Hand-over after my visit to a plant inspection service

They want a radio-controlled tracked inspection robot with flippers, to look round plants after fires and leaks, before people go in. They buy single machines, each with different instruments. With similar customers I expect ten a year.

**What it must do**
- Carry 90 kg on level floors, straight and in wide curves.
- With 30 kg of instruments, turn on the spot and raise its whole body on its flippers.
- Drive at 1.4 m/s, and climb a 60° slope without load.
- Climb 45° stairs with steps 200 mm high and deep, and turn round on landings 1.1 m square.
- Pass gaps 550 mm wide.
- Tip off a 200 mm edge, land on its flippers and drive on.
- Show the operator a view from at least 400 mm above the floor.
- Run 1.5 h on one charge.
- Weigh 26.4 kg, the figure in their transport plan.

**What it must fit**
- Their lithium-ion packs: 14.8 V, 5.7 Ah, 142 × 100 × 42 mm. Supply is 29.6 V.
- Their charger, with four floating 2 A outputs and a five-pole M12 plug. Packs stay in for charging.
- Their control post, on 2.4 and 4.9 GHz.
- Instrument trays held by M5 screws. We may propose the pattern.

**Surroundings**
Wet concrete, grit, rubble and spray; IP54. A stop button on the robot must work whatever the software does.

**Money and workshop**
Parts and outside work should stay within 25,000 euros a robot. We are a small machine-building shop. There is money for a simple tool or two, not for large moulds, and two fitters do all the assembly.

**Design reasoning**

**What stairs and landings ask of the length**

A 200 × 200 mm step puts the edges 283 mm apart. I want three edges under the robot at all times, so that one can crumble. That takes 849 mm of ground contact. A flipper pair at the front only would leave the rear unable to rise, so there is a pair at each end.

The main axles stand 510 mm apart. The front flippers are 190 mm long and the rear ones 245 mm, which gives 945 mm of contact. Stretched out, the robot is 1,095 mm long and cannot turn on the landing, so both pairs must fold inward at once. The rear flippers stand 29 mm further out and pass the front ones. Folded, about 10 mm remains between the front flipper's ribs and the rear tip block, so the two lengths cannot grow much together. The rear pair gets the longer share, against tipping backward on stairs.

**Rubble under the belly**

Narrow tracks would be lighter and run more freely, but a stone between them lifts the body off its drive. I use two belts of 152 mm, which cover 304 of the 344 mm across the body and its guide strips. The price is friction: the lower runs slide on acetal strips when loaded.

**Torque at the tracks**

I reckon with 30 kg for the robot and a friction of 0.25 on the strips. The belt's pitch radius is 66.8 mm.

- 60° slope: 30 × 9.81 × (0.866 + 0.25 × 0.5) × 0.0668 / 2 = 9.7 N·m a track.
- 90 kg on the level: 0.25 × 120 × 9.81 × 0.0668 / 2 = 9.8 N·m.
- Turning on the spot with 30 kg, with 0.6 on the floor and belts 184 mm apart: flat strips would ask 0.6 × 589 × 510 / 4 / 184 = 245 N from each belt, more than its grip of 0.6 × 294 = 176 N. So the lower strips stand 1.5 mm proud over the middle 300 mm, and keel and guide strips reach as much lower to hold the belts' edges. That leaves 0.6 × 589 × 300 / 4 / 184 = 144 N, and each track takes (144 + 0.25 × 294) × 0.0668 = 14.5 N·m.

A 330 W brushless motor gives 0.25 N·m at 12,300 rpm. Through 15:1 and 3.6:1 at 78 % that is 10.5 N·m and 1.6 m/s, with 24 N·m for seconds.

**Torque at the flippers**

Linking left and right would save two gear motors of 675 g each, but then the robot could not set its feet at different heights. Each flipper gets its own 70 W motor, with 562:1 in all.

Rising with 30 kg is hardest on the rear pair: 589 × 445 / 945 / 2 × 0.245 = 34 N·m each, or about 40 while the tips drag inward over a floor with 0.6 friction. The drive gives 45 N·m rated and 70 N·m peak.

**One gear case design for six drives**

A track motor inside its drum would save a gear stage. With gearhead, brake and encoder it is 129 mm long, but of the 132 mm between spine and flipper case the shaft's bearings and seals take 30 mm. So the motors lie beside the axles, behind a spur train of 20, 36 and 72 teeth, module 1.25. The case is cut away on one side, so that track and flipper motors pass each other.

All six drives share the same case, pinion and idler. At ten robots that makes sixty of each, the same work repeated, which serves the cost aim. Cases are milled from 6061. Gears are hobbed from 42CrMo4 and hardened. At 70 N·m the tooth force is 70 / 0.045 = 1,556 N, and the idler's pin carries twice that, on a full-complement needle bearing.

**Two motions on one axle**

The track shaft drives the flipper's belt as well, so the flipper turns on a tube round it. The rear shaft is hardened 420 stainless, since seals and bushes run on it. Its narrowest driven part is 12 mm, with 9.5 mm left beside the keyway: 16 × 24,000 / (π × 9.5³) = 143 MPa, and 196 MPa at the 33 N·m that a curve with 90 kg can ask.

A rear flipper has two thin bearings 26 mm apart. The tooth force, 1,656 N with its radial part, acts 12 mm inside the inner one, and 286 N at the tip 37 mm outside the outer one. Where both tilt the tube the same way, the inner one takes (1,656 × 38 + 286 × 37) / 26 = 2.8 kN of its 3.4 kN. A front flipper has no room for a second bearing, so one double-row bearing must take the tilt, 34 N·m at the peak; its maker has yet to confirm that.

**Landing on a flipper**

A rigid joint would pass every blow into the gear teeth. Four vanes on the tube stand between four dogs in the gear wheel, with eight urethane inserts between them. Four bear at a time: 45,000 / (4 × 8 × 14 × 31) = 3.2 MPa, and 5 MPa at the peak. If the inserts fail, vanes and dogs still meet, so the flipper cannot spin freely.

**A body of plates**

An 8 mm spine, two 6 mm side frames and four milled bulkheads make the frame. Spine and side frames also serve as lids for the gear cases.

Carbon skins would save 0.6 kg against 2 mm 7075 sheet. The cost aim decides for aluminium, which we can have laser-cut.

The load sits on eight M5 threads in cheeks bolted to the spine, in two rows 20 mm apart, 47 and 73 mm fore and aft of the middle. A tray's foot must fit the 32 mm gap between the belts and rise at least 16 mm to clear the lugs.

**Treads without large moulds**

The main belts are bought T10 timing belts. A mould for a tread 152 mm wide and 1,440 mm round is out of reach, so 216 lugs are cut from rubber strip and bonded on. That is slow work. The flipper treads are only 20 mm wide, and simple compression moulds pay for them.

**Packs, stop and leads**

Level driving at 1.4 m/s takes 0.25 × 294 × 1.4 / 0.78 = 132 W at the motors' shafts, or about 155 W from the packs if the motors reach 85 %. Two packs give 169 Wh, or 112 W over 1.5 h, which is too little. Four give 337 Wh, or 225 W. They form two strings of 29.6 V that are never put in parallel. The left string also feeds the front flippers; the electronics draw through diodes from whichever string is fuller.

The stop button has two contacts. One takes the supply from gate drivers and brakes, the other drops the motor relays; no software is involved.

Every motor and sensor sits on the body, so no lead crosses a joint. Leads from the mast and aerials run through a duct between the belts, with a rubber seal and two plugs. Radio, boosters, cameras, processor and video server are bought.

**Building and mending it**

The fitters start from the spine: track drives, front shafts, bulkheads and drums. Each side frame is built up on the bench with both flipper drives and slides over the shafts. Floor, boards and skins follow, then belts, packs, side panels, mast and flippers.

Dowel holes are reamed through both partners, so a spare must be reamed to its partner too. A main belt comes off only after both flippers and the guide strip of its side.

**Check against the brief**

The model below still has the present track motors; they must change before it is released, and the customer must have answered on slope, weight, running time and speed in curves.

- 90 kg on the level: missed in curves. Straight ahead the torque is just enough with the load centred, 9.8 of 10.5 N·m, so the strips' assumed friction of 0.25 must be measured. With the load 8 mm to one side, that side's track already needs its full rating. Curves are to be tested, as is the heat in the strips, where nearly all the power then goes. It cannot turn on the spot with this load. In curves the outer track can need up to (0.6 + 0.25) × 589 × 0.0668 = 33 N·m. Where the proud strips bear evenly it is still (0.6 × 1,177 × 300 / 4 / 184 + 0.25 × 589) × 0.0668 = 29 N·m, above its peak of 24, so stronger track motors are needed; the torque they must hold has to be measured in a wide curve, and they cost weight and room. At 33 N·m the 25 A of a pack string give only 25 × 29.6 × 0.85 × 0.78 × 0.0668 / 33 = 1.0 m/s, so the controller slows the robot there as soon as a string reaches 25 A.
- Turning with 30 kg: at the assumed floor friction of 0.6 the pull is within the grip, 144 of 176 N a belt, and the torque is met for seconds, 14.5 of 24 N·m, above the continuous rating. Both sums take the load as even over the proud 300 mm, so the turn itself is to be tested. The proud strips will wear faster; after about 1 mm the drums bear again, and the strips must be replaced.
- Rising with 30 kg: met, about 40 of 45 N·m with the load centred, and 70 for seconds.
- Speed: met, 1.6 m/s, except where a curve with 90 kg asks for more current than a string gives; whether 1.0 m/s will do there is a question for the customer; the stronger track motors must still reach 1.4 m/s.
- 60° slope: torque and grip to be tested; the torque is 9.7 of 10.5 N·m at the assumed weight and strip friction. A bare slope asks for a friction of tan 60° = 1.73, not 0.6, so there it slides; the customer must be asked what edges the lugs can hook over.
- Stairs: length met, three edges always; climbing to be tested. It takes 8.7 of 10.5 N·m a track bare, but 17.4 with 30 kg of instruments, which the stronger motors must hold.
- Landing: room met, a circle of about 0.91 m over the mast camera's lead; the turn itself is to be tested.
- 550 mm gap: met, 480 mm wide.
- Tipping off 200 mm: to be tested, but first bearing and gearhead must be sized for the blow. The inserts are laid out for 160 N·m, above the drive's 70, which puts 2.8 × 160 / 70 = 6.4 kN on a rear flipper's inner bearing, against 3.4.
- View: met, about 440 mm at the lens.
- 1.5 h: to be tested. Level driving, electronics and brakes take about 217 of 225 W, so there is hardly any reserve. Each kilogram that the stronger motors add takes another 155 / 30 = 5 W, so 1.5 kg would use it up. With 30 kg of instruments, steady driving takes about 373 W and lasts 0.9 h; the customer must say how much of the 1.5 h is driving.
- 26.4 kg: missed. I estimate 30 kg, mostly through stout drives and arms. Carbon skins would win back only 0.6 kg, so the customer must be asked whether the transport plan can take 30 kg and what the stronger motors add.
- Packs, 29.6 V, charger plug, radio bands and M5 mounting: met. Each window of 210 × 43 mm passes two packs, and the M12 socket's common pole carries 4 A, its full rating.
- IP54: to be tested.
- Stop button: met by its wiring.
- Cost: not costed; quotes must be added up against the 25,000 euros before release. The shared gear case, aluminium skins and cut lugs serve it.

design.py (build123d, millimetres) builds the pieces and their assembly, and ends with product, the parts list, where each made piece names the folder of its shop programs. Its other words: bodies: what moves as one, the first standing still; joins: how the copies of a body hold; joints: a tree, each at 0 in the pose drawn; couples: gears, screws, belts and cables; cables: drawn only; order: each copy with the way it comes from, and how far; show: about six seconds of the product at work; carries: the load of its use; yearly: how many are made in a year; spec: the ratings, loads, sizes and flows of such a product; drives: what moves each axis; tools: tool points with their payload; tolerances: datums, sizes and fits that matter, by piece. Part 1 of 4:

FILE: design.py
"""Tracked survey robot with two full-width main tracks and four flippers.

x runs across the robot (its left is +x), -y is forward. Along an axle, sizes
named *_AT are distances from the robot's middle plane.
"""

from collections import defaultdict
from functools import cache
from math import acos, atan2, cos, degrees, hypot, pi, radians, sin, sqrt, tan

from build123d import *


def polar(r, angle):
    return r * cos(radians(angle)), r * sin(radians(angle))


LEFT, RIGHT, FRONT, REAR = 1, -1, -1, 1
THREAD_PITCH = {3: 0.5, 4: 0.7, 5: 0.8}
CLEARANCE = {3: 3.4, 4: 4.5, 5: 5.5}
SUNK_HEAD = {3: 6.8, 4: 9.0, 5: 11.3}  # countersinks for ISO 10642
FIT = 0.02  # what comes off a shaft or spigot for a slip fit
GRIP = 0.03  # what a reamed hole is under the pin or cup that is pressed into it
SEAT_OVER, SEAT_UNDER = 0.01, 0.02  # seats of pressed bearings: m5 on a shaft, N7 in a housing
PRINT_PLAY = 0.3  # across a sintered socket
LEAD = 0.5  # lead-in chamfer

# Belts and pulleys, T10 profile
AXLE_GAP = 510
FLIPPER_LENGTH = {FRONT: 190, REAR: 245}
BELT_PITCH = 10
PULLEY_TEETH = 42
PITCH_R = PULLEY_TEETH * BELT_PITCH / (2 * pi)
BELT_LAND = 1.0  # inside the cords
BELT_BACK = 1.0  # outside the cords
BELT_TOOTH = (2.65, 1.74, 2.5)  # half width at root and tip, height
TREAD_SKIN = 1.2
LUG_HEIGHT = 8
AXLE_Z = PITCH_R + BELT_BACK + LUG_HEIGHT
PULLEY_D = 131.6
GROOVE_W, GROOVE_DEPTH, GROOVE_FLANK = 6.2, 3.2, 20
GROOVE_R = 2.05  # round groove corners
MAIN_BELT_AT, MAIN_BELT_W = 16, 152
LUG_PITCH, LUG_BASE, LUG_TOP = 40, 8.5, 7
LUG_L = {"Short": 22, "Long": 40}
LUG_COLUMNS = ((1, "Short"), (50, "Short"), (105, "Long"))  # start from the inner edge
LUG_START = 8  # first row, along the belt from its front
FLIPPER_BELT_W = 20
RIB_COUNT = {FRONT: 32, REAR: 36}
RIB_BASE, RIB_TOP, RIB_HEIGHT = 5, 2.5, 6
HALF_TOOTH = 180 / PULLEY_TEETH
FLIPPER_POSE = {(RIGHT, FRONT): -9, (LEFT, FRONT): 6, (RIGHT, REAR): 0, (LEFT, REAR): 0}  # tip up, in half teeth

# Frame
FRAME_R = 58  # half the height, and the radius of the ends
SPINE_T = 8
SIDE_AT, SIDE_T = 160, 6
WINDOW_R = 6
BULKHEAD_X, BULKHEAD_T, BULKHEAD_WEB = 72, 8, 2  # its middle, from the axle
BULKHEAD_RAIL, BULKHEAD_END, BULKHEAD_FOOT = 11, 10, 15  # its rim along the skins, at a gear case, at the spine
BULKHEAD_BOLT_Y, BULKHEAD_THREAD, BOLT_HEAD_ROOM = 51, 12.5, 8
BULKHEAD_DOWEL_Y, BULKHEAD_DOWEL_D, BULKHEAD_DOWEL_L, BULKHEAD_DOWEL_IN = 30, 4, 10, 7
TIE_Y, TIE_Z, TIE_ACCESS = (37, -12), 1, 4  # screws from each front bulkhead through the spine into the other
BULKHEAD_Y = AXLE_GAP / 2 - BULKHEAD_X
BULKHEAD_LEAD = (8, 24)  # hole for a nose lead: from the spine, up
BODY_DOWEL_D, BODY_DOWEL_L, BODY_DOWEL_IN = 5, 24, 8
SKIN_T = 2
SKIN_HALF = (SIDE_AT + SIDE_T, BULKHEAD_Y + BULKHEAD_T / 2)
STRIP_T, STRIP_OVER = 3, 5
CROWN, CROWN_L, CROWN_RUN = 1.5, 300, 12  # the lower strips stand proud in the middle, so that a turn on the spot stays within the belts' grip
CROWN_FROM = (AXLE_GAP - CROWN_L) / 2  # from each axle
STRIP_HALF = SKIN_HALF[1] + STRIP_OVER
RAMP_ANGLE, RAMP_LAND = 30, 0.3  # leads the belt's teeth onto the strips and the bottom skin
EDGE_STRIP_W, SLIDE_STRIP_W, SLIDE_STRIP_AT = 16, 24, 60
EDGE_SCREW_AT = SIDE_AT + SIDE_T / 2
EDGE_SCREW_Y = (-164, -82, 0, 82, 164)
SKIN_SCREW_AT = 112
KEEL_W, KEEL_T = 30, 6 + CROWN
KEEL_SCREW_Y = (-165, -55, 55, 165)
TOP_SCREW_Y = (-165, -120, 0)
SPINE_WINDOWS = ((-168, -75, 0, 46), (-45, 45, 0, 46), (75, 124, 0, 46), (-168, -81, -46, -8), (-25, 25, -46, -8), (81, 124, -46, -8), (-220, -194, -8, 40))
SPINE_GEAR_HOLE = 90
SIDE_WINDOWS = ((-122, -5, 2, 48), (5, 122, 2, 48), (-173, -113, -46, -15), (130, 173, 15, 46))

# Payload mount: two rows of four M5 in the gap between the belts, in cheeks on both sides of the spine
PAYLOAD_AT, PAYLOAD_GAP, PAYLOAD_THREAD = 10, 26, 12
CHEEK, CHEEK_Y, CHEEK_BOLT_H = (40, 25, 12), 60, (52, 39)

# Main belt tensioner: a shoe on a yoke that swings on the front shaft's housings. x runs aft from the axle, y up
SHOE_R, SHOE_X, SHOE_TILT = 50, 37.5, 16  # its arc lies under three teeth
SHOE_W, SHOE_L, SHOE_T = 34, 108, 4.5
SHOE_SCREWS, SHOE_SCREW_Z = [(x, 8.5) for x in (-42, 0, 42)], 2.7
BEAM, BEAM_X, BEAM_SCREW_GAP = (15, 10), 10.5, 8
YOKE_T, YOKE_EYE_R, YOKE_END_R, YOKE_HEEL = 5, 31, 8.5, 46
YOKE_PLAY, YOKE_EYE_PLAY = 0.5, 0.2
YOKE_SWING = 30  # takes up 5 mm of belt
JACK_L, CROSS_NUT, CROSS_NUT_XY = 35, (12, 24), (40, -20)

# Side panel and belt guide
GASKET_T, GASKET_W = 2, 9
GASKET_STOP = (3.2, 5, 1.3)  # a ring round each screw, which leaves the foam squeezed by 35 %
PANEL_T, PANEL_HALF, PANEL_R = 1.5, 205, 10
PANEL_AT = SIDE_AT + SIDE_T + GASKET_STOP[2]
PANEL_ROW, PANEL_SCREW_X = 54, (-132, -44, 44, 132)
PANEL_END_SCREWS = [(s * (PANEL_HALF - GASKET_W / 2), v * 30) for s in (-1, 1) for v in (-1, 1)]
PANEL_TOP_SCREWS = [(x, PANEL_ROW) for x in PANEL_SCREW_X]
GUIDE_SCREWS = [(x, -PANEL_ROW) for x in PANEL_SCREW_X]
GUIDE_L, GUIDE_H, GUIDE_T, GUIDE_DROP, GUIDE_BEVEL = 280, 22, 3, 2.5 + CROWN, 1.5
CHARGE_XY, CHARGE_HOLE, CHARGE_FLANGE, CHARGE_TAIL = (104, 30), 16.2, (20, 4), 15  # M12 socket to IEC 61076-2-101 in the left panel

# Spur stage, the same in all six drives
MODULE, PRESSURE_ANGLE, BACKLASH = 1.25, 20, 0.08
WHEEL_TEETH, IDLER_TEETH, PINION_TEETH = 72, 36, 20
TRAIN_ANGLE = 16
IDLER_XY = polar(MODULE * (WHEEL_TEETH + IDLER_TEETH) / 2, TRAIN_ANGLE)
MOTOR_XY = polar(MODULE * (WHEEL_TEETH + 2 * IDLER_TEETH + PINION_TEETH) / 2, TRAIN_ANGLE)
CASE_H, CASE_FLOOR, CASE_WALL, CASE_CORNER = 24, 3, 3, 4.5
CASE_AT = SIDE_AT - CASE_H
TRACK_CASE_AT = SPINE_T / 2 + CASE_H
CASE_BACK = BULKHEAD_X + BULKHEAD_T / 2
CASE_NOSE = ((CASE_BACK, -10), (124, 4), (124, FRAME_R))
CASE_NOSE_R = 8
CASE_RING = FRAME_R - 4.5
CASE_SCREWS = [*(polar(CASE_RING, a) for a in (100, 165, 235)), (20, -CASE_RING), (62, -CASE_RING), (119.5, 15), (108, CASE_RING), (54, CASE_RING)]
CASE_DOWEL_XY, CASE_DOWEL_D, CASE_DOWEL_L = polar(CASE_RING, 203), 4, 12
CASE_BOLTS = [(BULKHEAD_X, s * BULKHEAD_BOLT_Y) for s in (1, -1)]
CASE_LOCATORS = [(BULKHEAD_X, s * BULKHEAD_DOWEL_Y) for s in (1, -1)]
CASE_BOSS_R = 4.5
CASE_PAD_D, CASE_PAD_H = 52, 5
CASE_LEAD_XY = (83.5, 50.5)
LEAD_HOLE, COAXIAL_HOLE = 8, 4  # they pass a four-pole JST GH plug and an MMCX plug
BUSH_BORE, BUSH_RIM = 2.5, 1
IDLER_BOSS_D, IDLER_BOSS_H = 18, 11
IDLER_PIN_D, IDLER_PIN_L = 10, 30
IDLER_W, NEEDLE_OD, NEEDLE_W = 10.8, 14, 10
IDLER_BORE = NEEDLE_OD - 0.015  # N6, for a full-complement drawn cup HN1010 on an h6 pin
IDLER_HOLES = (6, 8, 13.5)  # count, diameter, radius
SHIM = (10, 16, 1)  # DIN 988
GEAR_Z, GEAR_W = 11, 12  # above the case's underside
PINION_HUB_D, PINION_Z, PINION_SET_Z = 21, 4, 7.5
PINION_BEARING, PINION_LIP_D, PINION_LIP_T = (12, 24, 6), 21, 1  # 6901 in the case's lid: it takes two thirds of the tooth force
TRACK_GEAR_Z, TRACK_GEAR_W, TRACK_HUB_Z, TRACK_HUB_D = 13, 8, 2.5, 24
TRACK_GEAR_HOLES = (6, 22, 27.5)

# Gear motors
MOTOR_D, MOTOR_PILOT, MOTOR_PCD = 42, 28, 35
MOTOR_SHAFT_D, MOTOR_SHAFT_L = 12, 30
GEARHEAD_L = {"Track": 48, "Flipper": 70}
MOTOR_L = {"Track": 56, "Flipper": 27}
BRAKE_L, ENCODER_L = 17, 8
MOTOR_SCREWS = [polar(MOTOR_PCD / 2, a) for a in (45, 135, 225, 315)]

# Shock absorber in the flipper gear: urethane inserts between four vanes on the shaft and four dogs in the gear
# Four inserts bear at a time, with 3.2 MPa at 45 N m and 5 MPa at 70 N m; no metal meets metal
VANES, VANE_W, CORE_HUB_D, CORE_D, CORE_H = 4, 7, 44, 75, 9
DOG_W, DOG_FROM, POCKET_D, VANE_FILLET = 8, 23, 77, 3.2
INSERT_T, INSERT_R, INSERT_PRELOAD, INSERT_ROOM = 8, 3, 0.15, 2  # room: toward the hub, to bulge into
COVER_D, COVER_T, COVER_BORE, COVER_PCD = 84, 2.5, 34, 73
RING_D, RING_BORE, RING_T, RING_Z = 52, 30, 2.5, 5.6  # magnetic ring of the angle sensor
READER, READER_ANGLE = (12, 16, 5), 55

# Track shafts, their housings and the drums
KEY = {12: (4, 2.5, 1.8), 17: (5, 3, 2.3)}  # DIN 6885: width, depth in shaft, depth in hub
KEY_L = 16
CIRCLIP = {12: (11.5, 1, 1.3), 17: (16.2, 1, 1.3)}  # DIN 471: groove, thickness, slot; the slot is 0.2 wider, under the hub
SHAFT_D, JOURNAL_D, END_D, END_FLOAT = 17, 15, 12, 0.2
SHAFT_BEARING, SHAFT_SEAL = (15, 28, 7), (17, 30, 7)
HOUSING_L, HOUSING_D, HOUSING_LIP = 15, 36, 24
HOUSING_FLANGE_D, HOUSING_FLANGE_T, HOUSING_SPIGOT_D, HOUSING_SPIGOT_H = 54, 5, 34, 2
HOUSING_SCREWS = [polar(22, a) for a in (90, 210, 330)]
INNER_HOUSING_AT = {FRONT: SPINE_T / 2, REAR: TRACK_CASE_AT}
DRUM_GAP = 2
DRUM_AT = {FRONT: MAIN_BELT_AT - 0.3, REAR: TRACK_CASE_AT + DRUM_GAP}
DRUM_END = {FRONT: CASE_AT - YOKE_T - DRUM_GAP, REAR: CASE_AT - DRUM_GAP}
DRUM_RIM_W, DRUM_RIM_BORE, DRUM_SPIGOT_BORE, DRUM_WEB_Z, DRUM_WEB_T = 16, 120, 117, 18, 3
DRUM_HUB_D, DRUM_HUB_L = 28, 18
DRUM_HOLES = (6, 32, 38)
SHELL_D, SHELL_WALL, SHELL_PLAY, SHELL_GLUE = 125, 1.5, 0.1, 0.15  # play: in length; glue: the gap round a spigot
GUIDE_FLANGE_D, GUIDE_FLANGE_T = 135, 1.7

# Flipper shafts and their bearings
OFFSET = {FRONT: 0, REAR: 29}  # the rear flippers fold past the front ones
FLIPPER_BEARING, FLIPPER_SEAL, SMALL_SEAL = (40, 52, 7), (40, 52, 5), (15, 21, 3)
DOUBLE_BEARING = (40, 52, 10)  # 3808: its two rows take the tilt of a front flipper, which has no room for a second bearing
BUSH = (15, 17, 15)
BEARING_LIP_D, BEARING_LIP_T = 48, 1.5
BEARING_AT = SIDE_AT + BEARING_LIP_T
SNAP_GROOVE_D, SNAP_T, SNAP_D = 38.6, 1.2, 43
TUBE_JOURNAL_D, TUBE_NECK_D = 43, 33
SPIGOT_D, SPIGOT_H = 23, 3
CAP_FLANGE_D, CAP_FLANGE_T, CAP_D = 76, 4, 58
CAP_GAP = {FRONT: 1.5, REAR: 3.5}
SHIELD_D, SHIELD_L, SHIELD_WALL = 94, 14, 2
CAP_SCREWS = [polar(33, a) for a in (45, 135, 225, 315)]

# Flippers
ARM_FACE_AT = 185  # toward the wheels
ARM_T, ARM_ROOT_T = {FRONT: 8, REAR: 10}, {FRONT: 5, REAR: 10}  # the front arm is recessed over its bearing cap
ARM_SEAT_AT = {end: ARM_FACE_AT + OFFSET[end] - ARM_ROOT_T[end] for end in (FRONT, REAR)}
ARM_ROOT_R, ARM_TIP_W, ARM_NECK, ARM_OVER = 28, 18, 26, 6
ARM_SCREWS = [polar(16.5, 60 * k) for k in range(6)]
ARM_DOWELS = [polar(16.5, a) for a in (90, 270)]
ARM_DOWEL_D, ARM_DOWEL_L, ARM_DOWEL_IN = 4, 10, 5.5
WHEEL_AT, WHEEL_W = ARM_FACE_AT + 1, 25
FLANGE_D, FLANGE_BORE, FLANGE_T, RIM_TEETH_W = 139, 108, 2.5, 20.6
RIM_BORE, RIM_BOSS_R = 120, 4.5
RIM_SCREWS = [polar(58.5, 60 * k) for k in range(6)]
ROOT_RIM_BORE, ROOT_DOME_D, ROOT_DOME_Z, ROOT_WEB_Z = 104, 26, 19, 10
ROOT_SPOKES = (10, 7, 21, 50, 34)  # count, width, from and to radius, sweep
HUB_D, HUB_FLANGE_D, HUB_FLANGE_T = 20, 40, 3
HUB_SCREWS = [polar(14.5, 45 * k) for k in range(8)]  # they carry the flipper belt's torque
HUB_SCREW_D, HUB_THREAD = 4, 10.5
TIP_D, TIP_TRACK_D, TIP_TRACK_W, TIP_RIM_BORE = 141, 126.6, 21, 113
TIP_HUB_D, TIP_WEB_T, TIP_EDGE, TIP_RIM_R = 36, 7, 1, 3
TIP_SPOKES = (12, 9, 28, 54, 12)
DISH_R, SPOKE_R = 3, 2.2
TIP_BEARING, TIP_SPACER = (15, 28, 7), (15, 18, 4)
TIP_HUB_W, TIP_HUB_IN = 2 * TIP_BEARING[2] + TIP_SPACER[2], 7  # in: from the wheel's middle toward the arm
TIP_SHOULDER_D, TIP_SEAT_D = 25, 27.9
BLOCK_X, BLOCK_W, BLOCK_T, BLOCK_R = (-23, 18), 25, 6, 4
BLOCK_LIP, BLOCK_WALL_X, BLOCK_PROUD, BLOCK_PLAY, CHANNEL_R = 3, 10, 3, 0.3, 3.2
BLOCK_SETBACK = {FRONT: 0, REAR: 28}  # the rear arm ends short of its axle, so that the folded front wheel passes it
CLAMP_X, CLAMP_SLOT = -15, 9.5
AXLE_HEAD_D, AXLE_HEAD_T, AXLE_PRESS = 18, 1.5, 0.03
TIP_CAP_D, TIP_CAP_T, TIP_CAP_SPIGOT = 19, 1.5, 2.5
TIP_WASHER, END_WASHER = (15, 18, 0.5), (5.3, 15, 2)

# Batteries, decks and boards
PACK, PACK_AT, PACK_R, PACK_LEAD, PACK_PLAY = (142, 100, 42), 16, 4, 2, 0.5
BAY_RIB = (6, 20)
PACK_Y = (BAY_RIB[0] + PACK[1]) / 2 + PACK_PLAY
GRIP_RECESS, STRAP_W, STRAP_T, STRAP_RISE = (50, 10), 12, 0.6, 8
CUSHION_T, PAD_T = 8, 12
PACK_Z = CUSHION_T + PACK[2] / 2 - FRAME_R  # above the axles
BAY_WINDOW = (-105, 105, -50.3, -7)
SOCKET_SCREWS = ((-18, 6), (18, -6))
BLADE_X, BLADE_T, BLADE_Z, BLADE_TOP, BLADE_LEAD = 6, 1.5, 7, 15, 1.5  # plus is the blade at +x, in all four bays
KEY_PIN_XY, KEY_PIN_D, KEY_PIN_L, KEY_PIN_CONE = (0, -7), 6, 11, (2, 4)  # cone: across its tip, length
DECK_AT, DECK_L, DECK_T, DECK_R = 28, 130, 1.5, 1.5
DECK_HALF, DECK_H, DECK_FOOT = PACK_Y + PACK[1] / 2 + PACK_PLAY, 51.5, 122
DECK_SCREW_X = (6, 120)
DECK_SCREWS = [(x, y) for x in DECK_SCREW_X for y in (-115.5, 115.5)]
BOARD, BOARD_T, BOARD_R, BOARD_PITCH = (120, 62), 1.6, 3, 64
BOARD_HOLES = [(x, y) for x in (-56, 56) for y in (-27, 27)]
STANDOFF_D, STANDOFF_H, STACK_H = 4.2, 8, 20
BOARD_Z = AXLE_Z - FRAME_R + DECK_H + STANDOFF_H
THERMAL_PAD, THERMAL_PAD_Y = (92, 14), 10
SENSOR, SENSOR_XY = (40, 30, 14), (70, -150)
MOTOR_BOARD_PLUGS = {"phases A": (-28, 24), "phases B": (28, 24), "supply": (0, 25), "signals A": (-38, -26), "signals B": (38, -26),
                     "angle A": (-55, -12), "angle B": (55, -12), "bus in": (-55, 10), "bus out": (55, 10)}
POWER_BOARD_PLUGS = {"pack 1": (-33.5, 17), "pack 2": (-50.5, 17), "pack 3": (-33.5, -17), "pack 4": (-50.5, -17),
                     "left drives": (54, 14.2), "front drives": (54, 0), "right drives": (54, -14.2), "bus in": (-55, -6), "bus out": (-55, 6),
                     "main switch": (-45, 27), "stop button": (-33, 27), "charge": (-16, 27),
                     **{name: (x, -27) for name, x in zip(("Processor", "Network hub", "Video server", "Radio", "left booster", "right booster"), range(-48, 0, 9))}}
PACK_PLUG_PITCH = 7.2  # XT60
MODULE_SOCKETS, MODULE_SOCKET = range(-20, 21, 8), (12, 7, 7)

# Nose, in the gap between the main belts: forward of and above the front axle
NOSE_W = 24
NOSE_OUTLINE = ((28, -23), (59, -23), (68, 2), (51, 27), (28, 27))
NOSE_SEAT, NOSE_SCREWS, NOSE_RECESS = 38, ((33, -15), (33, 19)), 3.5
NOSE_CAMERA_V, NOSE_CAMERA_U = 13, 40
CAMERA_D, CAMERA_L = 12, 14
VISOR_W = 26
VISOR_OUTLINE = ((20, 30), (52, 30), (54, 32), (54, 39), (52, 41), (26, 41), (26, 58), (34, 58), (34, 61), (20, 61))
VISOR_SCREWS = (45.5, 53.5)
RANGER = (16, 22, 16)
SPINE_CHIN = (10, -30)

# Bridge, mast and aerials
BRIDGE_Y, BRIDGE_W, BRIDGE_T = 290, 38, 11
AERIAL_X, BRIDGE_PAD_H = 118, 14
POST_W, POST_Y, POST_H, POST_SCREW_Y = 26, (264, 308), 26, (277, 301)
BRIDGE_Z = AXLE_Z + FRAME_R + POST_H
BASE_D, BASE_H, BASE_SOCKET, BASE_BORE, BASE_FLANGE_T = 26, 24, 8, 13, 3
BASE_SCREW_R, BASE_SCREW_ANGLES = 16, (45, 135, 225, 315)
BASE_SCREWS = [polar(BASE_SCREW_R, a) for a in BASE_SCREW_ANGLES]
BASE_LEAD_Z, BASE_TURN = 8, 25
STEM_D, STEM_L = 21, 57
COLLAR_D, COLLAR_H, COLLAR_SOCKET = 32, 27, 12
FERRULE_D, FERRULE_L, AERIAL_D, AERIAL_L = 13, 38, 13.6, 117
AERIAL_SLEEVE_D, AERIAL_SLEEVE = 16, (36, 76)
BOOSTER, BOOSTER_PLUG, BOOSTER_XY, BOOSTER_SCREW_GAP = (32, 20, 24), (12, 12, 21), (58, -7), 20
SWITCH_X, SWITCH_Z, SWITCH_HOLE = 87, 25, 16.2
SWITCH_PLATE, SWITCH_SCREW_GAP, BUTTON_DEPTH = (24, 37, 3), 14, 26
MICROPHONE_XY, MICROPHONE_D, MICROPHONE_H = (98, -14), 18, 42
MAST_LEAN, MAST_START = 35, (13, 54)  # where the tube leaves its foot, from the middle of the bridge's top
FOOT_FLANGE, FOOT_W, FOOT_SOCKET = (46, 34, 6), 23, 22
FOOT_BASE = (-17, 7)
FOOT_SCREWS = [(x, y) for x in (-18, 18) for y in (-12, 12)]
REAR_CAMERA_Z, REAR_CAMERA_Y = 17, 6
MAST_TUBE, MAST_WALL, MAST_TUBE_TO = 15, 1.5, 73
PLUG_CAP, PLUG_L = 2, 30
ROD_D, ROD_WALL, ROD_TO, ROD_SOCKET = 6, 1, 232, 12
HOLDER_W, HOLDER_PIVOT, HOLDER_LUG = 16, (-7, 9), 8
HOLDER_OUTLINE = ((-13, -6), (-2, -14), (9, 1), (9, 14), (-13, 14))
MAST_CAMERA, MAST_CAMERA_TILT, MAST_CAMERA_RISE = (28, 26, 27), 12, 22
CAMERA_SEAM_Y, CAMERA_SCREW_GAP = -6, 17
DUCT_Y, DUCT_W, DUCT_H, DUCT_WALL, DUCT_RIB = (84, 246), 28, 12, 1.5, 7
DUCT_SCREW_Y, DUCT_SLOT = (91, 173), (8.2, 112, 8.4, 28)
DUCT_PLUG, DUCT_PLUG_XY = (8, 14, 10), (8, 143)  # each half of an in-line connector, and where the two meet
DUCT_SEAL_Y, DUCT_SEAL_T, DUCT_SEAL_OVER = 163, 8, (0.6, 1.4)  # over: what the seal is wider and higher than the duct's inside
DUCT_LEADS = {  # x, height above the skin, diameter
    "stop button": (9.9, 2, 3), "left booster": (9.9, 5.5, 2.5), "microphone": (9.9, 9, 2.5), "mast camera": (6.4, 2, 2.5), "left coaxial": (6.4, 5.5, 2),
    "main switch": (-9.9, 2, 3), "right booster": (-9.9, 5.5, 2.5), "rear camera": (-6.4, 2, 2.5), "right coaxial": (-6.4, 5.5, 2)}


# ---------------------------------------------------------------- features that pieces share

BELOW = (Align.CENTER, Align.CENTER, Align.MAX)
ABOVE = (Align.CENTER, Align.CENTER, Align.MIN)


def facing(origin, way):
    """A place whose z points along way."""
    return Plane(origin, z_dir=way).location


def on_level(z, points):
    return [(x, y, z) for x, y in points]


def from_below(z, points):
    return [Location((x, y, z), (180, 0, 0)) for x, y in points]


def tapped(size, depth):
    """A blind thread, with its core hole three pitches deeper."""
    pitch = THREAD_PITCH[size]
    Cylinder(size / 2, depth, align=BELOW, mode=Mode.SUBTRACT)
    Cylinder((size - pitch) / 2, depth + 3 * pitch, align=BELOW, mode=Mode.SUBTRACT)


def bored(d, depth):
    Cylinder(d / 2, depth, align=BELOW, mode=Mode.SUBTRACT)


def countersunk(size, depth=None):
    CounterSinkHole(CLEARANCE[size] / 2, SUNK_HEAD[size] / 2, depth, counter_sink_angle=90)


def broken(points):
    """A line of (r, z) corners; a third number is the corner's chamfer."""
    out = []
    for k, p in enumerate(points):
        if len(p) == 2:
            out.append(p)
            continue
        for q in (points[k - 1], points[(k + 1) % len(points)]):
            f = p[2] / hypot(q[0] - p[0], q[1] - p[1])
            out.append((p[0] + f * (q[0] - p[0]), p[1] + f * (q[1] - p[1])))
    return out


def half_section(points):
    with BuildSketch(Plane.XZ) as section:
        with BuildLine():
            Polyline(*broken(points), close=True)
        make_face()
    return section.sketch


def ring_section(bore, outer, width, edge=0):
    corners = [(bore / 2, 0), (outer / 2, 0), (outer / 2, width), (bore / 2, width)]
    return [(*p, edge) if edge and p[0] else p for p in corners]


def windows(boxes, radius):
    for x0, x1, y0, y1 in boxes:
        with Locations(((x0 + x1) / 2, (y0 + y1) / 2)):
            RectangleRounded(x1 - x0, y1 - y0, radius, mode=Mode.SUBTRACT)


def gear_outline(teeth):
    """Involute spur teeth, the first on +x."""
    pitch_r = MODULE * teeth / 2
    base_r, tip_r, root_r = pitch_r * cos(radians(PRESSURE_ANGLE)), pitch_r + MODULE, pitch_r - 1.25 * MODULE
    start_r = max(base_r, root_r)

    def half(r):
        involute = lambda a: tan(a) - a
        return degrees((pi * MODULE / 2 - BACKLASH) / (2 * pitch_r) + involute(radians(PRESSURE_ANGLE)) - involute(acos(min(1, base_r / r))))

    with BuildSketch() as gear:
        with BuildLine():
            for k in range(teeth):
                mid, step = 360 * k / teeth, 360 / teeth
                for s in (-1, 1):
                    ThreePointArc(*(polar(r, mid + s * half(r)) for r in (start_r, pitch_r, tip_r)))
                    if start_r > root_r:
                        Line(polar(root_r, mid + s * half(start_r)), polar(start_r, mid + s * half(start_r)))
                Line(polar(tip_r, mid - half(tip_r)), polar(tip_r, mid + half(tip_r)))
                Line(polar(root_r, mid + half(start_r)), polar(root_r, mid + step - half(start_r)))
        make_face()
    return gear.sketch


@cache
def belt_grooves():
    """The gaps between a pulley's teeth, the first on +x."""
    outer, floor, slope = PULLEY_D / 2 + 1, PULLEY_D / 2 - GROOVE_DEPTH, tan(radians(GROOVE_FLANK))
    wide, narrow = GROOVE_W / 2 + slope, GROOVE_W / 2 - GROOVE_DEPTH * slope
    with BuildSketch() as groove:
        Polygon((floor, -narrow), (outer, -wide), (outer, wide), (floor, narrow), align=None)
        fillet(groove.vertices().group_by(Axis.X)[0], GROOVE_R)
    with BuildSketch() as grooves:
        with PolarLocations(0, PULLEY_TEETH):
            add(groove.sketch)
    return grooves.sketch


def hub_keyway(d):
    """DIN 6885 keyway through a hub, toward +x."""
    width, _, depth = KEY[d]
    Box(d / 2 + depth, width, 200, align=(Align.MIN, Align.CENTER, Align.CENTER), mode=Mode.SUBTRACT)


def shaft_keyway(d, z):
    """The outline of a DIN 6885 key, on its keyway's floor, toward +x."""
    width, depth, _ = KEY[d]
    with BuildSketch(Plane.YZ.offset(d / 2 - depth)) as slot:
        with Locations((0, z)):
            SlotOverall(KEY_L, width - GRIP, rotation=90)  # P9
    return slot.sketch


def spoke_window(spokes):
    """One window between two curved spokes."""
    count, width, inner, outer, sweep = spokes

    def flank(r, s):
        angle = sweep * ((r - inner) / (outer - inner)) ** 1.5
        lean = 1.5 * radians(sweep) * r * sqrt((r - inner) / (outer - inner)) / (outer - inner)
        return polar(r, angle + s * (180 / count - degrees(width * hypot(1, lean) / (2 * r))))

    with BuildSketch() as window:
        with BuildLine():
            for s in (-1, 1):
                ThreePointArc(*(flank(r, s) for r in (inner, (inner + outer) / 2, outer)))
            Line(flank(inner, -1), flank(inner, 1))
            ThreePointArc(flank(outer, -1), polar(outer, sweep), flank(outer, 1))
        make_face()
        fillet(window.vertices(), SPOKE_R)
    return window.sketch


def at_both_axles(points):
    """A gear case's points as they fall on the side frame."""
    return [(s * (x - AXLE_GAP / 2), s * y) for s in (1, -1) for x, y in points]


def at_rear_axle(points):
    """The two track cases' points as they fall on the spine."""
    return [(AXLE_GAP / 2 - x, s * y) for s in (1, -1) for x, y in points]


def at_nose(points):
    return [(-AXLE_GAP / 2 - u, v) for u, v in points]


# ---------------------------------------------------------------- frame

SPINE_HOUSING_SCREWS = [(x - AXLE_GAP / 2, s * y) for s in (1, -1) for x, y in HOUSING_SCREWS]
SPINE_SOCKET_SCREWS = [(e * PACK_Y + s * x, PACK_Z + y) for e in (-1, 1) for s in (1, -1) for x, y in SOCKET_SCREWS]
SPINE_DOWELS = [(-BULKHEAD_Y, y) for _, y in CASE_BOLTS]
SPINE_BOLT_HEADS = [(BULKHEAD_Y, y) for _, y in CASE_BOLTS]
SPINE_TIES = [(TIE_Z - BULKHEAD_Y, s * y) for y in TIE_Y for s in (1, -1)]
SPINE_CHEEK_BOLTS = [(e * CHEEK_Y, h) for e in (-1, 1) for h in CHEEK_BOLT_H]
SPINE_CROSS_NUT = (CROSS_NUT_XY[0] - AXLE_GAP / 2, CROSS_NUT_XY[1])
PAYLOAD_SCREWS = [(s * PAYLOAD_AT, e * CHEEK_Y + k * PAYLOAD_GAP / 2) for s in (1, -1) for e in (1, -1) for k in (1, -1)]
PINION_SEAT_D = PINION_BEARING[1] - SEAT_UNDER
PANEL_SCREWS = [*PANEL_TOP_SCREWS, *PANEL_END_SCREWS, *GUIDE_SCREWS]
EDGE_THREAD, POST_THREAD = 7, 10


def spine_outline():
    half, step = AXLE_GAP / 2, VISOR_OUTLINE[0]
    tail = POST_Y[1] - half
    with BuildSketch() as outline:
        with BuildLine():
            Polyline((POST_Y[1], sqrt(FRAME_R**2 - tail**2)), (POST_Y[1], FRAME_R),
                     *at_nose([(step[0], FRAME_R), step, (NOSE_SEAT, step[1]), (NOSE_SEAT, SPINE_CHIN[1]), (SPINE_CHIN[0], -FRAME_R)]), (half, -FRAME_R))
            ThreePointArc((half, -FRAME_R), (half + FRAME_R, 0), (POST_Y[1], sqrt(FRAME_R**2 - tail**2)))
        make_face()
        windows(SPINE_WINDOWS, WINDOW_R)
        with Locations((half, 0)):
            Circle(SPINE_GEAR_HOLE / 2, mode=Mode.SUBTRACT)
    return outline.sketch


def make_spine():
    """Central plate; also the lid of both track gear cases. x runs aft, y up."""
    with BuildPart() as spine:
        extrude(spine_outline(), SPINE_T / 2, both=True)
        with Locations((-AXLE_GAP / 2, 0)):
            Hole(HOUSING_SPIGOT_D / 2)
        for d, points in ((4, SPINE_HOUSING_SCREWS), (3, SPINE_SOCKET_SCREWS), (3, at_rear_axle(CASE_SCREWS)), (CLEARANCE[3], at_nose(NOSE_SCREWS) + SPINE_TIES),
                          (CLEARANCE[5], SPINE_CHEEK_BOLTS), (BOLT_HEAD_ROOM, SPINE_BOLT_HEADS), (CROSS_NUT[0] - GRIP, [SPINE_CROSS_NUT]),
                          (BODY_DOWEL_D - GRIP, SPINE_DOWELS), (CASE_DOWEL_D, at_rear_axle([CASE_DOWEL_XY])), (IDLER_PIN_D, at_rear_axle([IDLER_XY]))):
            with Locations(*points):
                Hole(d / 2)
        with Locations(*on_level(SPINE_T / 2, at_rear_axle([MOTOR_XY]))):
            CounterBoreHole(PINION_LIP_D / 2, PINION_SEAT_D / 2, SPINE_T - PINION_LIP_T)
        with Locations(*(facing((y, FRAME_R, 0), (0, 1, 0)) for y in (*TOP_SCREW_Y, *DUCT_SCREW_Y)), *(facing((y, -FRAME_R, 0), (0, -1, 0)) for y in KEEL_SCREW_Y)):
            tapped(3, EDGE_THREAD + 2)
        with Locations(*(facing((y, FRAME_R, 0), (0, 1, 0)) for y in POST_SCREW_Y)):
            tapped(5, POST_THREAD)
        with Locations(*(facing((-AXLE_GAP / 2 - VISOR_OUTLINE[0][0], v, 0), (-1, 0, 0)) for v in VISOR_SCREWS)):
            tapped(3, EDGE_THREAD)
    return spine.part


CHEEK_THREADS = [(k * PAYLOAD_GAP / 2, FRAME_R, PAYLOAD_AT - SPINE_T / 2) for k in (1, -1)]


def make_payload_cheek():
    """Bolted to the spine under the top skin. y is the height above the axles, z points outward."""
    with BuildPart() as cheek:
        with Locations((0, FRAME_R)):
            Box(*CHEEK, align=(Align.CENTER, Align.MAX, Align.MIN))
        with Locations(*((0, h) for h in CHEEK_BOLT_H)):
            Hole(CLEARANCE[5] / 2)
        with Locations(*(facing(at, (0, 1, 0)) for at in CHEEK_THREADS)):
            tapped(5, PAYLOAD_THREAD)
    return cheek.part


def side_frame_outline():
    with BuildSketch() as outline:
        SlotCenterToCenter(AXLE_GAP, 2 * FRAME_R)
        windows(SIDE_WINDOWS, WINDOW_R)
        windows([BAY_WINDOW], PACK_R)
    return outline.sketch


def make_side_frame():
    """Carries the flipper bearings, and is the lid of two gear cases. z points outward."""
    with BuildPart() as frame:
        extrude(side_frame_outline(), SIDE_T)
        with Locations(*on_level(SIDE_T, at_both_axles([(0, 0)]))):
            CounterBoreHole(BEARING_LIP_D / 2, (FLIPPER_BEARING[1] - SEAT_UNDER) / 2, SIDE_T - BEARING_LIP_T)
        with Locations(*on_level(SIDE_T, at_both_axles([MOTOR_XY]))):
            CounterBoreHole(PINION_LIP_D / 2, PINION_SEAT_D / 2, SIDE_T - PINION_LIP_T)
        for d, points in ((4, at_both_axles(CAP_SCREWS)), (3, at_both_axles(CASE_SCREWS)), (3, PANEL_SCREWS),
                          (CASE_DOWEL_D, at_both_axles([CASE_DOWEL_XY])), (IDLER_PIN_D, at_both_axles([IDLER_XY]))):
            with Locations(*points):
                Hole(d / 2)
        with Locations(*on_level(SIDE_T, at_both_axles(CASE_BOLTS))):
            countersunk(4)
        with Locations(*(facing((x, s * FRAME_R, SIDE_T / 2), (0, s, 0)) for x in EDGE_SCREW_Y for s in (1, -1))):
            tapped(3, EDGE_THREAD + 1)
    return frame.part


def bulkhead_length(end):
    return CASE_AT - INNER_HOUSING_AT[end]


def bulkhead_pocket(end):
    inner = BULKHEAD_FOOT if end == FRONT else BULKHEAD_END
    with BuildSketch(Plane.XY.offset(BULKHEAD_T / 2)) as pocket:
        with Locations(((inner + bulkhead_length(end) - BULKHEAD_END) / 2, 0)):
            RectangleRounded(bulkhead_length(end) - inner - BULKHEAD_END, 2 * (FRAME_R - BULKHEAD_RAIL), WINDOW_R + 0.5)
    return pocket.sketch


def bulkhead_case_ends(end):
    """The ends that are dowelled and bolted to a gear case: x, and the way they face."""
    return [(bulkhead_length(end), 1)] + [(0, -1)] * (end == REAR)


def make_bulkhead(end):
    """x runs outward from its inner end; the pocket faces into the body."""
    length = bulkhead_length(end)
    with BuildPart() as wall:
        Box(length, 2 * FRAME_R, BULKHEAD_T, align=(Align.MIN, Align.CENTER, Align.CENTER))
        extrude(bulkhead_pocket(end), BULKHEAD_WEB - BULKHEAD_T, mode=Mode.SUBTRACT)
        for x, way in bulkhead_case_ends(end):
            with Locations(*(facing((x, y, 0), (way, 0, 0)) for _, y in CASE_BOLTS)):
                tapped(4, BULKHEAD_THREAD)
            with Locations(*(facing((x, y, 0), (way, 0, 0)) for _, y in CASE_LOCATORS)):
                bored(BULKHEAD_DOWEL_D - GRIP, BULKHEAD_DOWEL_IN + 0.5)
        with Locations(*(facing((x - INNER_HOUSING_AT[end], s * FRAME_R, 0), (0, s, 0)) for x in (SLIDE_STRIP_AT, SKIN_SCREW_AT) for s in (1, -1))):
            tapped(3, EDGE_THREAD + 1)
        if end == FRONT:
            with Locations(*(facing((0, y, 0), (-1, 0, 0)) for _, y in CASE_BOLTS)):
                bored(BODY_DOWEL_D, BODY_DOWEL_IN + 1)
            with Locations(*(facing((0, y, TIE_Z), (-1, 0, 0)) for y in TIE_Y)):
                bored(CLEARANCE[3], BULKHEAD_FOOT + 1)
            with Locations(*(facing((0, -y, TIE_Z), (-1, 0, 0)) for y in TIE_Y)):
                tapped(3, EDGE_THREAD + 1)
            with Locations(*(facing((length, y, TIE_Z), (1, 0, 0)) for y in TIE_Y)):
                bored(TIE_ACCESS, BULKHEAD_END + 1)
            with Locations(*((BULKHEAD_LEAD[0], s * BULKHEAD_LEAD[1]) for s in (1, -1))):
                Hole(LEAD_HOLE / 2)
    return wall.part


def make_front_bulkhead():
    return make_bulkhead(FRONT)


def make_rear_bulkhead():
    return make_bulkhead(REAR)


SKIN_STRIP_SCREWS = [(s * SLIDE_STRIP_AT, e * BULKHEAD_Y) for s in (1, -1) for e in (1, -1)]
SKIN_EDGE_SCREWS = [(s * EDGE_SCREW_AT, y) for s in (1, -1) for y in EDGE_SCREW_Y]
SKIN_OWN_SCREWS = [(s * SKIN_SCREW_AT, e * BULKHEAD_Y) for s in (1, -1) for e in (1, -1)]
SKIN_DECK_SCREWS = [(s * (DECK_AT + x), y) for s in (1, -1) for x, y in DECK_SCREWS]
SKIN_RIB_SCREWS = [(s * (DECK_AT + x), 0) for s in (1, -1) for x in DECK_SCREW_X]
SKIN_SCREWS = SKIN_STRIP_SCREWS + SKIN_EDGE_SCREWS + SKIN_OWN_SCREWS
TOP_SKIN_HOLES = SKIN_SCREWS + [(0, y) for y in (*TOP_SCREW_Y, *DUCT_SCREW_Y)]
BOTTOM_SKIN_HOLES = SKIN_SCREWS + SKIN_DECK_SCREWS + SKIN_RIB_SCREWS + [(0, y) for y in KEEL_SCREW_Y]


def ramps(thickness):
    """The wedges that come off both ends of a plate on which a main belt slides."""
    run = (thickness - RAMP_LAND) / tan(radians(RAMP_ANGLE))
    with BuildSketch(Plane.YZ) as wedges:
        Polygon((STRIP_HALF - run, thickness), (STRIP_HALF, RAMP_LAND), (STRIP_HALF, thickness), align=None)
        mirror(about=Plane.YZ)
    return wedges.sketch


def skin_outline(top):
    with BuildSketch() as outline:
        RectangleRounded(2 * SKIN_HALF[0], 2 * (SKIN_HALF[1] if top else STRIP_HALF), 2)
        with Locations(*(TOP_SKIN_HOLES if top else BOTTOM_SKIN_HOLES)):
            Circle(CLEARANCE[3] / 2, mode=Mode.SUBTRACT)
        if top:
            with Locations(*PAYLOAD_SCREWS):
                Circle(CLEARANCE[5] / 2, mode=Mode.SUBTRACT)
            with Locations(*((s * DUCT_SLOT[0], DUCT_SLOT[1]) for s in (1, -1))):
                SlotOverall(DUCT_SLOT[3], DUCT_SLOT[2], rotation=90, mode=Mode.SUBTRACT)
    return outline.sketch


def make_top_skin():
    with BuildPart() as skin:
        extrude(skin_outline(top=True), SKIN_T)
    return skin.part


def make_bottom_skin():
    """Carries the lower runs of the belts; the decks' walls and the bay ribs stiffen it across."""
    with BuildPart() as skin:
        extrude(skin_outline(top=False), SKIN_T)
        extrude(ramps(SKIN_T), SKIN_HALF[0], both=True, mode=Mode.SUBTRACT)
    return skin.part


EDGE_STRIP_SCREWS = [(0, y) for y in EDGE_SCREW_Y]
SLIDE_STRIP_SCREWS = [(0, e * BULKHEAD_Y) for e in (1, -1)]
KEEL_SCREWS = [(0, y) for y in KEEL_SCREW_Y]
EDGE_STRIP_X = (5 - EDGE_STRIP_W, 5)


def strip_outline(x0, x1):
    with BuildSketch() as outline:
        with Locations(((x0 + x1) / 2, 0)):
            RectangleRounded(x1 - x0, 2 * STRIP_HALF, 4)
    return outline.sketch


def make_strip(x0, x1, thickness, screws, ramped=True, crowned=False):
    with BuildPart() as strip:
        extrude(strip_outline(x0, x1), thickness)
        if ramped:
            extrude(ramps(thickness), x1 - x0, both=True, mode=Mode.SUBTRACT)
        if crowned:
            flat, foot = CROWN_L / 2, CROWN_L / 2 + CROWN_RUN
            with BuildSketch(Plane.YZ.offset(x0)):
                Polygon((-foot, thickness), (foot, thickness), (flat, thickness + CROWN), (-flat, thickness + CROWN), align=None)
            extrude(amount=x1 - x0)
            with Locations(*on_level(thickness, screws)):
                Cylinder(SUNK_HEAD[3] / 2 + 0.2, CROWN + 1, align=ABOVE, mode=Mode.SUBTRACT)
        with Locations(*on_level(thickness, screws)):
            countersunk(3)
    return strip.part


def make_edge_strip():
    return make_strip(*EDGE_STRIP_X, STRIP_T, EDGE_STRIP_SCREWS)


def make_slide_strip():
    return make_strip(-SLIDE_STRIP_W / 2, SLIDE_STRIP_W / 2, STRIP_T, SLIDE_STRIP_SCREWS)


def make_crowned_edge_strip():
    """Under the body; its screws lie as deep as those of the flat strips on top."""
    return make_strip(*EDGE_STRIP_X, STRIP_T, EDGE_STRIP_SCREWS, crowned=True)


def make_crowned_slide_strip():
    return make_strip(-SLIDE_STRIP_W / 2, SLIDE_STRIP_W / 2, STRIP_T, SLIDE_STRIP_SCREWS, crowned=True)


def make_keel():
    """Guides the inner edges of both main belts under the body."""
    return make_strip(-KEEL_W / 2, KEEL_W / 2, KEEL_T, KEEL_SCREWS, ramped=False)


BEAM_L = bulkhead_length(FRONT) - 2 * (YOKE_T + YOKE_PLAY)
BEAM_SCREWS = [(k * BEAM_SCREW_GAP / 2, 0) for k in (1, -1)]
BEAM_SHOE_SCREWS = [(y - BEAM_X, BEAM[1] / 2, x) for x, y in SHOE_SCREWS]
SHOE_SEAT = Pos(SHOE_X, PITCH_R - BELT_LAND - BELT_TOOTH[2] - SHOE_R) * Rot(0, 0, -SHOE_TILT) * Pos(0, SHOE_R - SHOE_T)
SHOE_SINK = SUNK_HEAD[3] + 2 * (SHOE_T - SHOE_SCREW_Z)
BEAM_PLACE = SHOE_SEAT * Pos(BEAM_X, -BEAM[1] / 2)
YOKE_SCREWS = [tuple((BEAM_PLACE * Pos(*xy)).position)[:2] for xy in BEAM_SCREWS]
JACK_AT = (SPINE_T + YOKE_T) / 2 + YOKE_PLAY
CROSS_NUT_SECTION = [(0, -CROSS_NUT[1] / 2), *((CROSS_NUT[0] / 2, s * CROSS_NUT[1] / 2, LEAD) for s in (-1, 1)), (0, CROSS_NUT[1] / 2)]


def make_tension_shoe():
    """The belt's teeth slide over its arc. x runs across the belt."""
    with BuildPart() as shoe:
        with BuildSketch(Plane.YZ):
            Rectangle(SHOE_W, 2 * SHOE_T, align=(Align.CENTER, Align.MIN))
            with Locations((0, SHOE_T - SHOE_R)):
                Circle(SHOE_R, mode=Mode.INTERSECT)
        extrude(amount=SHOE_L / 2, both=True)
        with Locations(*on_level(SHOE_T, SHOE_SCREWS)):
            CounterSinkHole(CLEARANCE[3] / 2, SHOE_SINK / 2, counter_sink_angle=90)
    return shoe.part


def make_yoke_beam():
    with BuildPart() as beam:
        Box(*BEAM, BEAM_L)
        with Locations(*on_level(BEAM_L / 2, BEAM_SCREWS), *from_below(-BEAM_L / 2, BEAM_SCREWS)):
            tapped(3, EDGE_THREAD + 1)
        with Locations(*(facing(at, (0, 1, 0)) for at in BEAM_SHOE_SCREWS)):
            bored(3, BEAM[1])
    return beam.part


def yoke_outline():
    """An eye on the housing's flange, an end for the beam, and a heel for the jack screw."""
    end, heel = BEAM_PLACE.position, Vector(polar(YOKE_HEEL, -YOKE_SWING / 2))
    back = heel - end
    upper = degrees(atan2(end.Y, end.X) + acos((YOKE_EYE_R - YOKE_END_R) / end.length))
    lower = degrees(atan2(back.Y, back.X) + acos(YOKE_END_R / back.length))
    with BuildSketch() as outline:
        with BuildLine():
            Polyline(polar(YOKE_EYE_R, -YOKE_SWING / 2), heel, end + polar(YOKE_END_R, lower))
            ThreePointArc(*(end + polar(YOKE_END_R, a) for a in (lower, (lower + upper) / 2, upper)))
            Line(end + polar(YOKE_END_R, upper), polar(YOKE_EYE_R, upper))
            ThreePointArc(*(polar(YOKE_EYE_R, a) for a in (upper, 180, -YOKE_SWING / 2)))
        make_face()
        Circle((HOUSING_FLANGE_D + YOKE_EYE_PLAY) / 2, mode=Mode.SUBTRACT)
    return outline.sketch


def make_yoke_arm():
    with BuildPart() as arm:
        extrude(yoke_outline(), YOKE_T / 2, both=True)
        with Locations(*on_level(YOKE_T / 2, YOKE_SCREWS), *from_below(-YOKE_T / 2, YOKE_SCREWS)):
            countersunk(3, YOKE_T)
    return arm.part


def make_cross_nut():
    """Pressed through the spine; holds the jack screws of both yokes, which a key reaches from below, between the belts."""
    with BuildPart() as nut:
        revolve(half_section(CROSS_NUT_SECTION), Axis.Z)
        with Locations(*(facing((0, 0, s * JACK_AT), (0, 1, 0)) for s in (1, -1))):
            Hole(2.5)
    return nut.part


def panel_outline(socket=False):
    with BuildSketch() as outline:
        RectangleRounded(2 * PANEL_HALF, 2 * FRAME_R, PANEL_R)
        with Locations(*PANEL_SCREWS):
            Circle(CLEARANCE[3] / 2, mode=Mode.SUBTRACT)
        if socket:
            with Locations(CHARGE_XY):
                Circle(CHARGE_HOLE / 2, mode=Mode.SUBTRACT)
    return outline.sketch


def make_side_panel(socket=False):
    with BuildPart() as panel:
        extrude(panel_outline(socket), PANEL_T)
    return panel.part


def make_charging_panel():
    """The left side panel."""
    return make_side_panel(socket=True)


def gasket_outline():
    with BuildSketch() as outline:
        RectangleRounded(2 * PANEL_HALF, 2 * FRAME_R, PANEL_R)
        RectangleRounded(2 * (PANEL_HALF - GASKET_W), 2 * (FRAME_R - GASKET_W), 3, mode=Mode.SUBTRACT)
        with Locations(*PANEL_SCREWS):
            Circle(GASKET_STOP[1] / 2, mode=Mode.SUBTRACT)
    return outline.sketch


def make_panel_gasket():
    """Closed-cell EPDM foam: soft enough to stay squeezed between the screws."""
    with BuildPart() as gasket:
        extrude(gasket_outline(), GASKET_T)
    return gasket.part


def guide_outline():
    with BuildSketch() as outline:
        with Locations((0, -GUIDE_DROP)):
            RectangleRounded(GUIDE_L, GUIDE_H, 2)
    return outline.sketch


def make_belt_guide():
    """Keeps the lower run of the main belt from walking off."""
    with BuildPart() as guide:
        extrude(guide_outline(), GUIDE_T)
        chamfer(guide.edges().group_by(Axis.Z)[-1], GUIDE_BEVEL)
        with Locations(*((x, 0, GUIDE_T) for x in PANEL_SCREW_X)):
            countersunk(3)
    return guide.part


# ---------------------------------------------------------------- gear stage


@cache
def case_outline():
    with BuildSketch() as outline:
        with BuildLine():
            Polyline((0, -FRAME_R), (CASE_BACK, -FRAME_R), *CASE_NOSE, (0, FRAME_R))
            ThreePointArc((0, FRAME_R), (-FRAME_R, 0), (0, -FRAME_R))
        make_face()
        fillet([v for v in outline.vertices() if any(hypot(v.X - x, v.Y - y) < 0.01 for x, y in CASE_NOSE)], CASE_NOSE_R)
    return outline.sketch


@cache
def case_pocket():
    with BuildSketch() as pocket:
        add(offset(case_outline(), -CASE_WALL, mode=Mode.PRIVATE))
        with Locations(*CASE_SCREWS, CASE_DOWEL_XY, CASE_LOCATORS[1]):
            Circle(CASE_BOSS_R, mode=Mode.SUBTRACT)
        for s in (1, -1):
            with Locations((BULKHEAD_X - 6, s * FRAME_R)):
                RectangleRounded(24, 2 * (FRAME_R - BULKHEAD_BOLT_Y + 5.5), 5, mode=Mode.SUBTRACT)
        offset(amount=-CASE_CORNER)  # in and out again: rounds every corner for the cutter
        offset(amount=CASE_CORNER)
    return pocket.sketch


def make_gear_case():
    """Holds motor, idler and shaft housing; open at the top."""
    with BuildPart() as case:
        extrude(case_outline(), CASE_H)
        extrude(Plane.XY.offset(CASE_H) * case_pocket(), CASE_FLOOR - CASE_H, mode=Mode.SUBTRACT)
        Cylinder(CASE_PAD_D / 2 + 1, CASE_PAD_H, align=ABOVE)
        with Locations(IDLER_XY):
            Cylinder(IDLER_BOSS_D / 2, IDLER_BOSS_H, align=ABOVE)
            Hole((IDLER_PIN_D - GRIP) / 2)
        Hole(HOUSING_SPIGOT_D / 2)
        with Locations(*((x, -y) for x, y in HOUSING_SCREWS)):
            Hole(2)
        with Locations(MOTOR_XY):
            Hole(MOTOR_PILOT / 2)
            with Locations(*MOTOR_SCREWS):
                Hole(CLEARANCE[4] / 2)
        with Locations(*CASE_BOLTS):
            Hole(CLEARANCE[4] / 2)
        with Locations(*CASE_LOCATORS):
            Hole(BULKHEAD_DOWEL_D / 2)
        with Locations(CASE_LEAD_XY):
            Hole(LEAD_HOLE / 2)
        with Locations((*CASE_DOWEL_XY, CASE_H)):
            Hole((CASE_DOWEL_D - GRIP) / 2)
        with Locations(*from_below(0, CASE_SCREWS)):
            countersunk(3)
    return case.part


def tip_r(teeth):
    return MODULE * (teeth + 2) / 2

PINION_BLANK = [(END_D / 2, PINION_Z, LEAD), (PINION_HUB_D / 2, PINION_Z, LEAD), (PINION_HUB_D / 2, GEAR_Z), (tip_r(PINION_TEETH), GEAR_Z),
                (tip_r(PINION_TEETH), GEAR_Z + GEAR_W), (END_D / 2, GEAR_Z + GEAR_W, LEAD)]
IDLER_BLANK = [(IDLER_BORE / 2, 0, 0.3), (tip_r(IDLER_TEETH), 0), (tip_r(IDLER_TEETH), IDLER_W), (IDLER_BORE / 2, IDLER_W, 0.3)]
TRACK_GEAR_BLANK = [(END_D / 2, TRACK_HUB_Z, LEAD), (TRACK_HUB_D / 2, TRACK_HUB_Z, LEAD), (TRACK_HUB_D / 2, TRACK_GEAR_Z), (tip_r(WHEEL_TEETH), TRACK_GEAR_Z),
                    (tip_r(WHEEL_TEETH), TRACK_GEAR_Z + TRACK_GEAR_W), (END_D / 2, TRACK_GEAR_Z + TRACK_GEAR_W, 0.3)]
FLIPPER_GEAR_BLANK = [(TUBE_JOURNAL_D / 2, GEAR_Z), (tip_r(WHEEL_TEETH), GEAR_Z), (tip_r(WHEEL_TEETH), GEAR_Z + GEAR_W), (TUBE_JOURNAL_D / 2, GEAR_Z + GEAR_W, LEAD)]
COVER_SCREWS = [polar(COVER_PCD / 2, a) for a in (0, 90, 180, 270)]


def cut_teeth(teeth):
    """Leaves of a turned blank what lies within the teeth."""
    extrude(gear_outline(teeth), CASE_H + 1, both=True, mode=Mode.INTERSECT)


def make_pinion():
    with BuildPart() as gear:
        revolve(half_section(PINION_BLANK), Axis.Z)
        cut_teeth(PINION_TEETH)
        hub_keyway(END_D)
        with Locations(facing((0, PINION_HUB_D / 2, PINION_SET_Z), (0, 1, 0))):
            bored(4, PINION_HUB_D / 2)
    return gear.part


def make_idler():
    count, d, r = IDLER_HOLES
    with BuildPart() as gear:
        revolve(half_section(IDLER_BLANK), Axis.Z)
        cut_teeth(IDLER_TEETH)
        with PolarLocations(r, count):
            Hole(d / 2)
    return gear.part


def make_track_gear():
    count, d, r = TRACK_GEAR_HOLES
    with BuildPart() as gear:
        revolve(half_section(TRACK_GEAR_BLANK), Axis.Z)
        cut_teeth(WHEEL_TEETH)
        hub_keyway(END_D)
        with PolarLocations(r, count):
            Hole(d / 2)
    return gear.part


def corners_at(sketch, r):
    """The corners on a circle round the origin, but for the circle's own start."""
    return [v for v in sketch.vertices() if abs(hypot(v.X, v.Y) - r) < 0.01 and abs(v.Y) > 0.01]


def absorber_pocket():
    """A round pocket with the dogs, which also take the cover's screws."""
    with BuildSketch() as pocket:
        Circle(POCKET_D / 2)
        with PolarLocations(POCKET_D / 2, VANES):
            RectangleRounded(POCKET_D - 2 * DOG_FROM, DOG_W, 1, mode=Mode.SUBTRACT)
        fillet(corners_at(pocket, POCKET_D / 2), VANE_FILLET)
    return pocket.sketch


def core_outline():
    """The shaft's hub with its vanes, which stand midway between the dogs."""
    with BuildSketch() as core:
        Circle(CORE_HUB_D / 2)
        with PolarLocations(0, VANES, 180 / VANES):
            Rectangle(POCKET_D / 2, VANE_W, align=(Align.MIN, Align.CENTER))
        fillet(corners_at(core, CORE_HUB_D / 2), VANE_FILLET)
    return core.sketch


def make_flipper_gear():
    with BuildPart() as gear:
        revolve(half_section(FLIPPER_GEAR_BLANK), Axis.Z)
        cut_teeth(WHEEL_TEETH)
        extrude(Plane.XY.offset(GEAR_Z) * absorber_pocket(), CORE_H + 0.1, mode=Mode.SUBTRACT)
        with Locations(*COVER_SCREWS):
            Hole(1.5)
    return gear.part


def insert_outline():
    """Between a dog on +x and the next vane; turned over, it fits on the dog's other side."""
    with BuildSketch() as outline:
        Polygon((0, 0), (CORE_D, 0), polar(CORE_D, 180 / VANES), align=None)
        Circle(POCKET_D / 2, mode=Mode.INTERSECT)
        Circle(CORE_HUB_D / 2 + INSERT_ROOM, mode=Mode.SUBTRACT)
        for width, turn in ((DOG_W, 0), (VANE_W, 180 / VANES)):
            Rectangle(2 * CORE_D, width - 2 * INSERT_PRELOAD, rotation=turn, mode=Mode.SUBTRACT)
        fillet(outline.vertices(), INSERT_R)
    return outline.sketch


def make_absorber_insert():
    """Urethane of 95 Shore A: the flipper gives about 3 degrees at the rated torque, and 9 under a blow of 160 N m."""
    with BuildPart() as insert:
        extrude(insert_outline(), INSERT_T)
    return insert.part


def ring_outline(outer, bore):
    with BuildSketch() as outline:
        Circle(outer / 2)
        Circle(bore / 2, mode=Mode.SUBTRACT)
    return outline.sketch


def make_absorber_cover():
    with BuildPart() as cover:
        extrude(ring_outline(COVER_D, COVER_BORE), COVER_T)
        with Locations(*on_level(COVER_T, COVER_SCREWS)):
            countersunk(3)
    return cover.part


# ---------------------------------------------------------------- axles

HOUSING_SEAT_R = (SHAFT_BEARING[1] - SEAT_UNDER) / 2
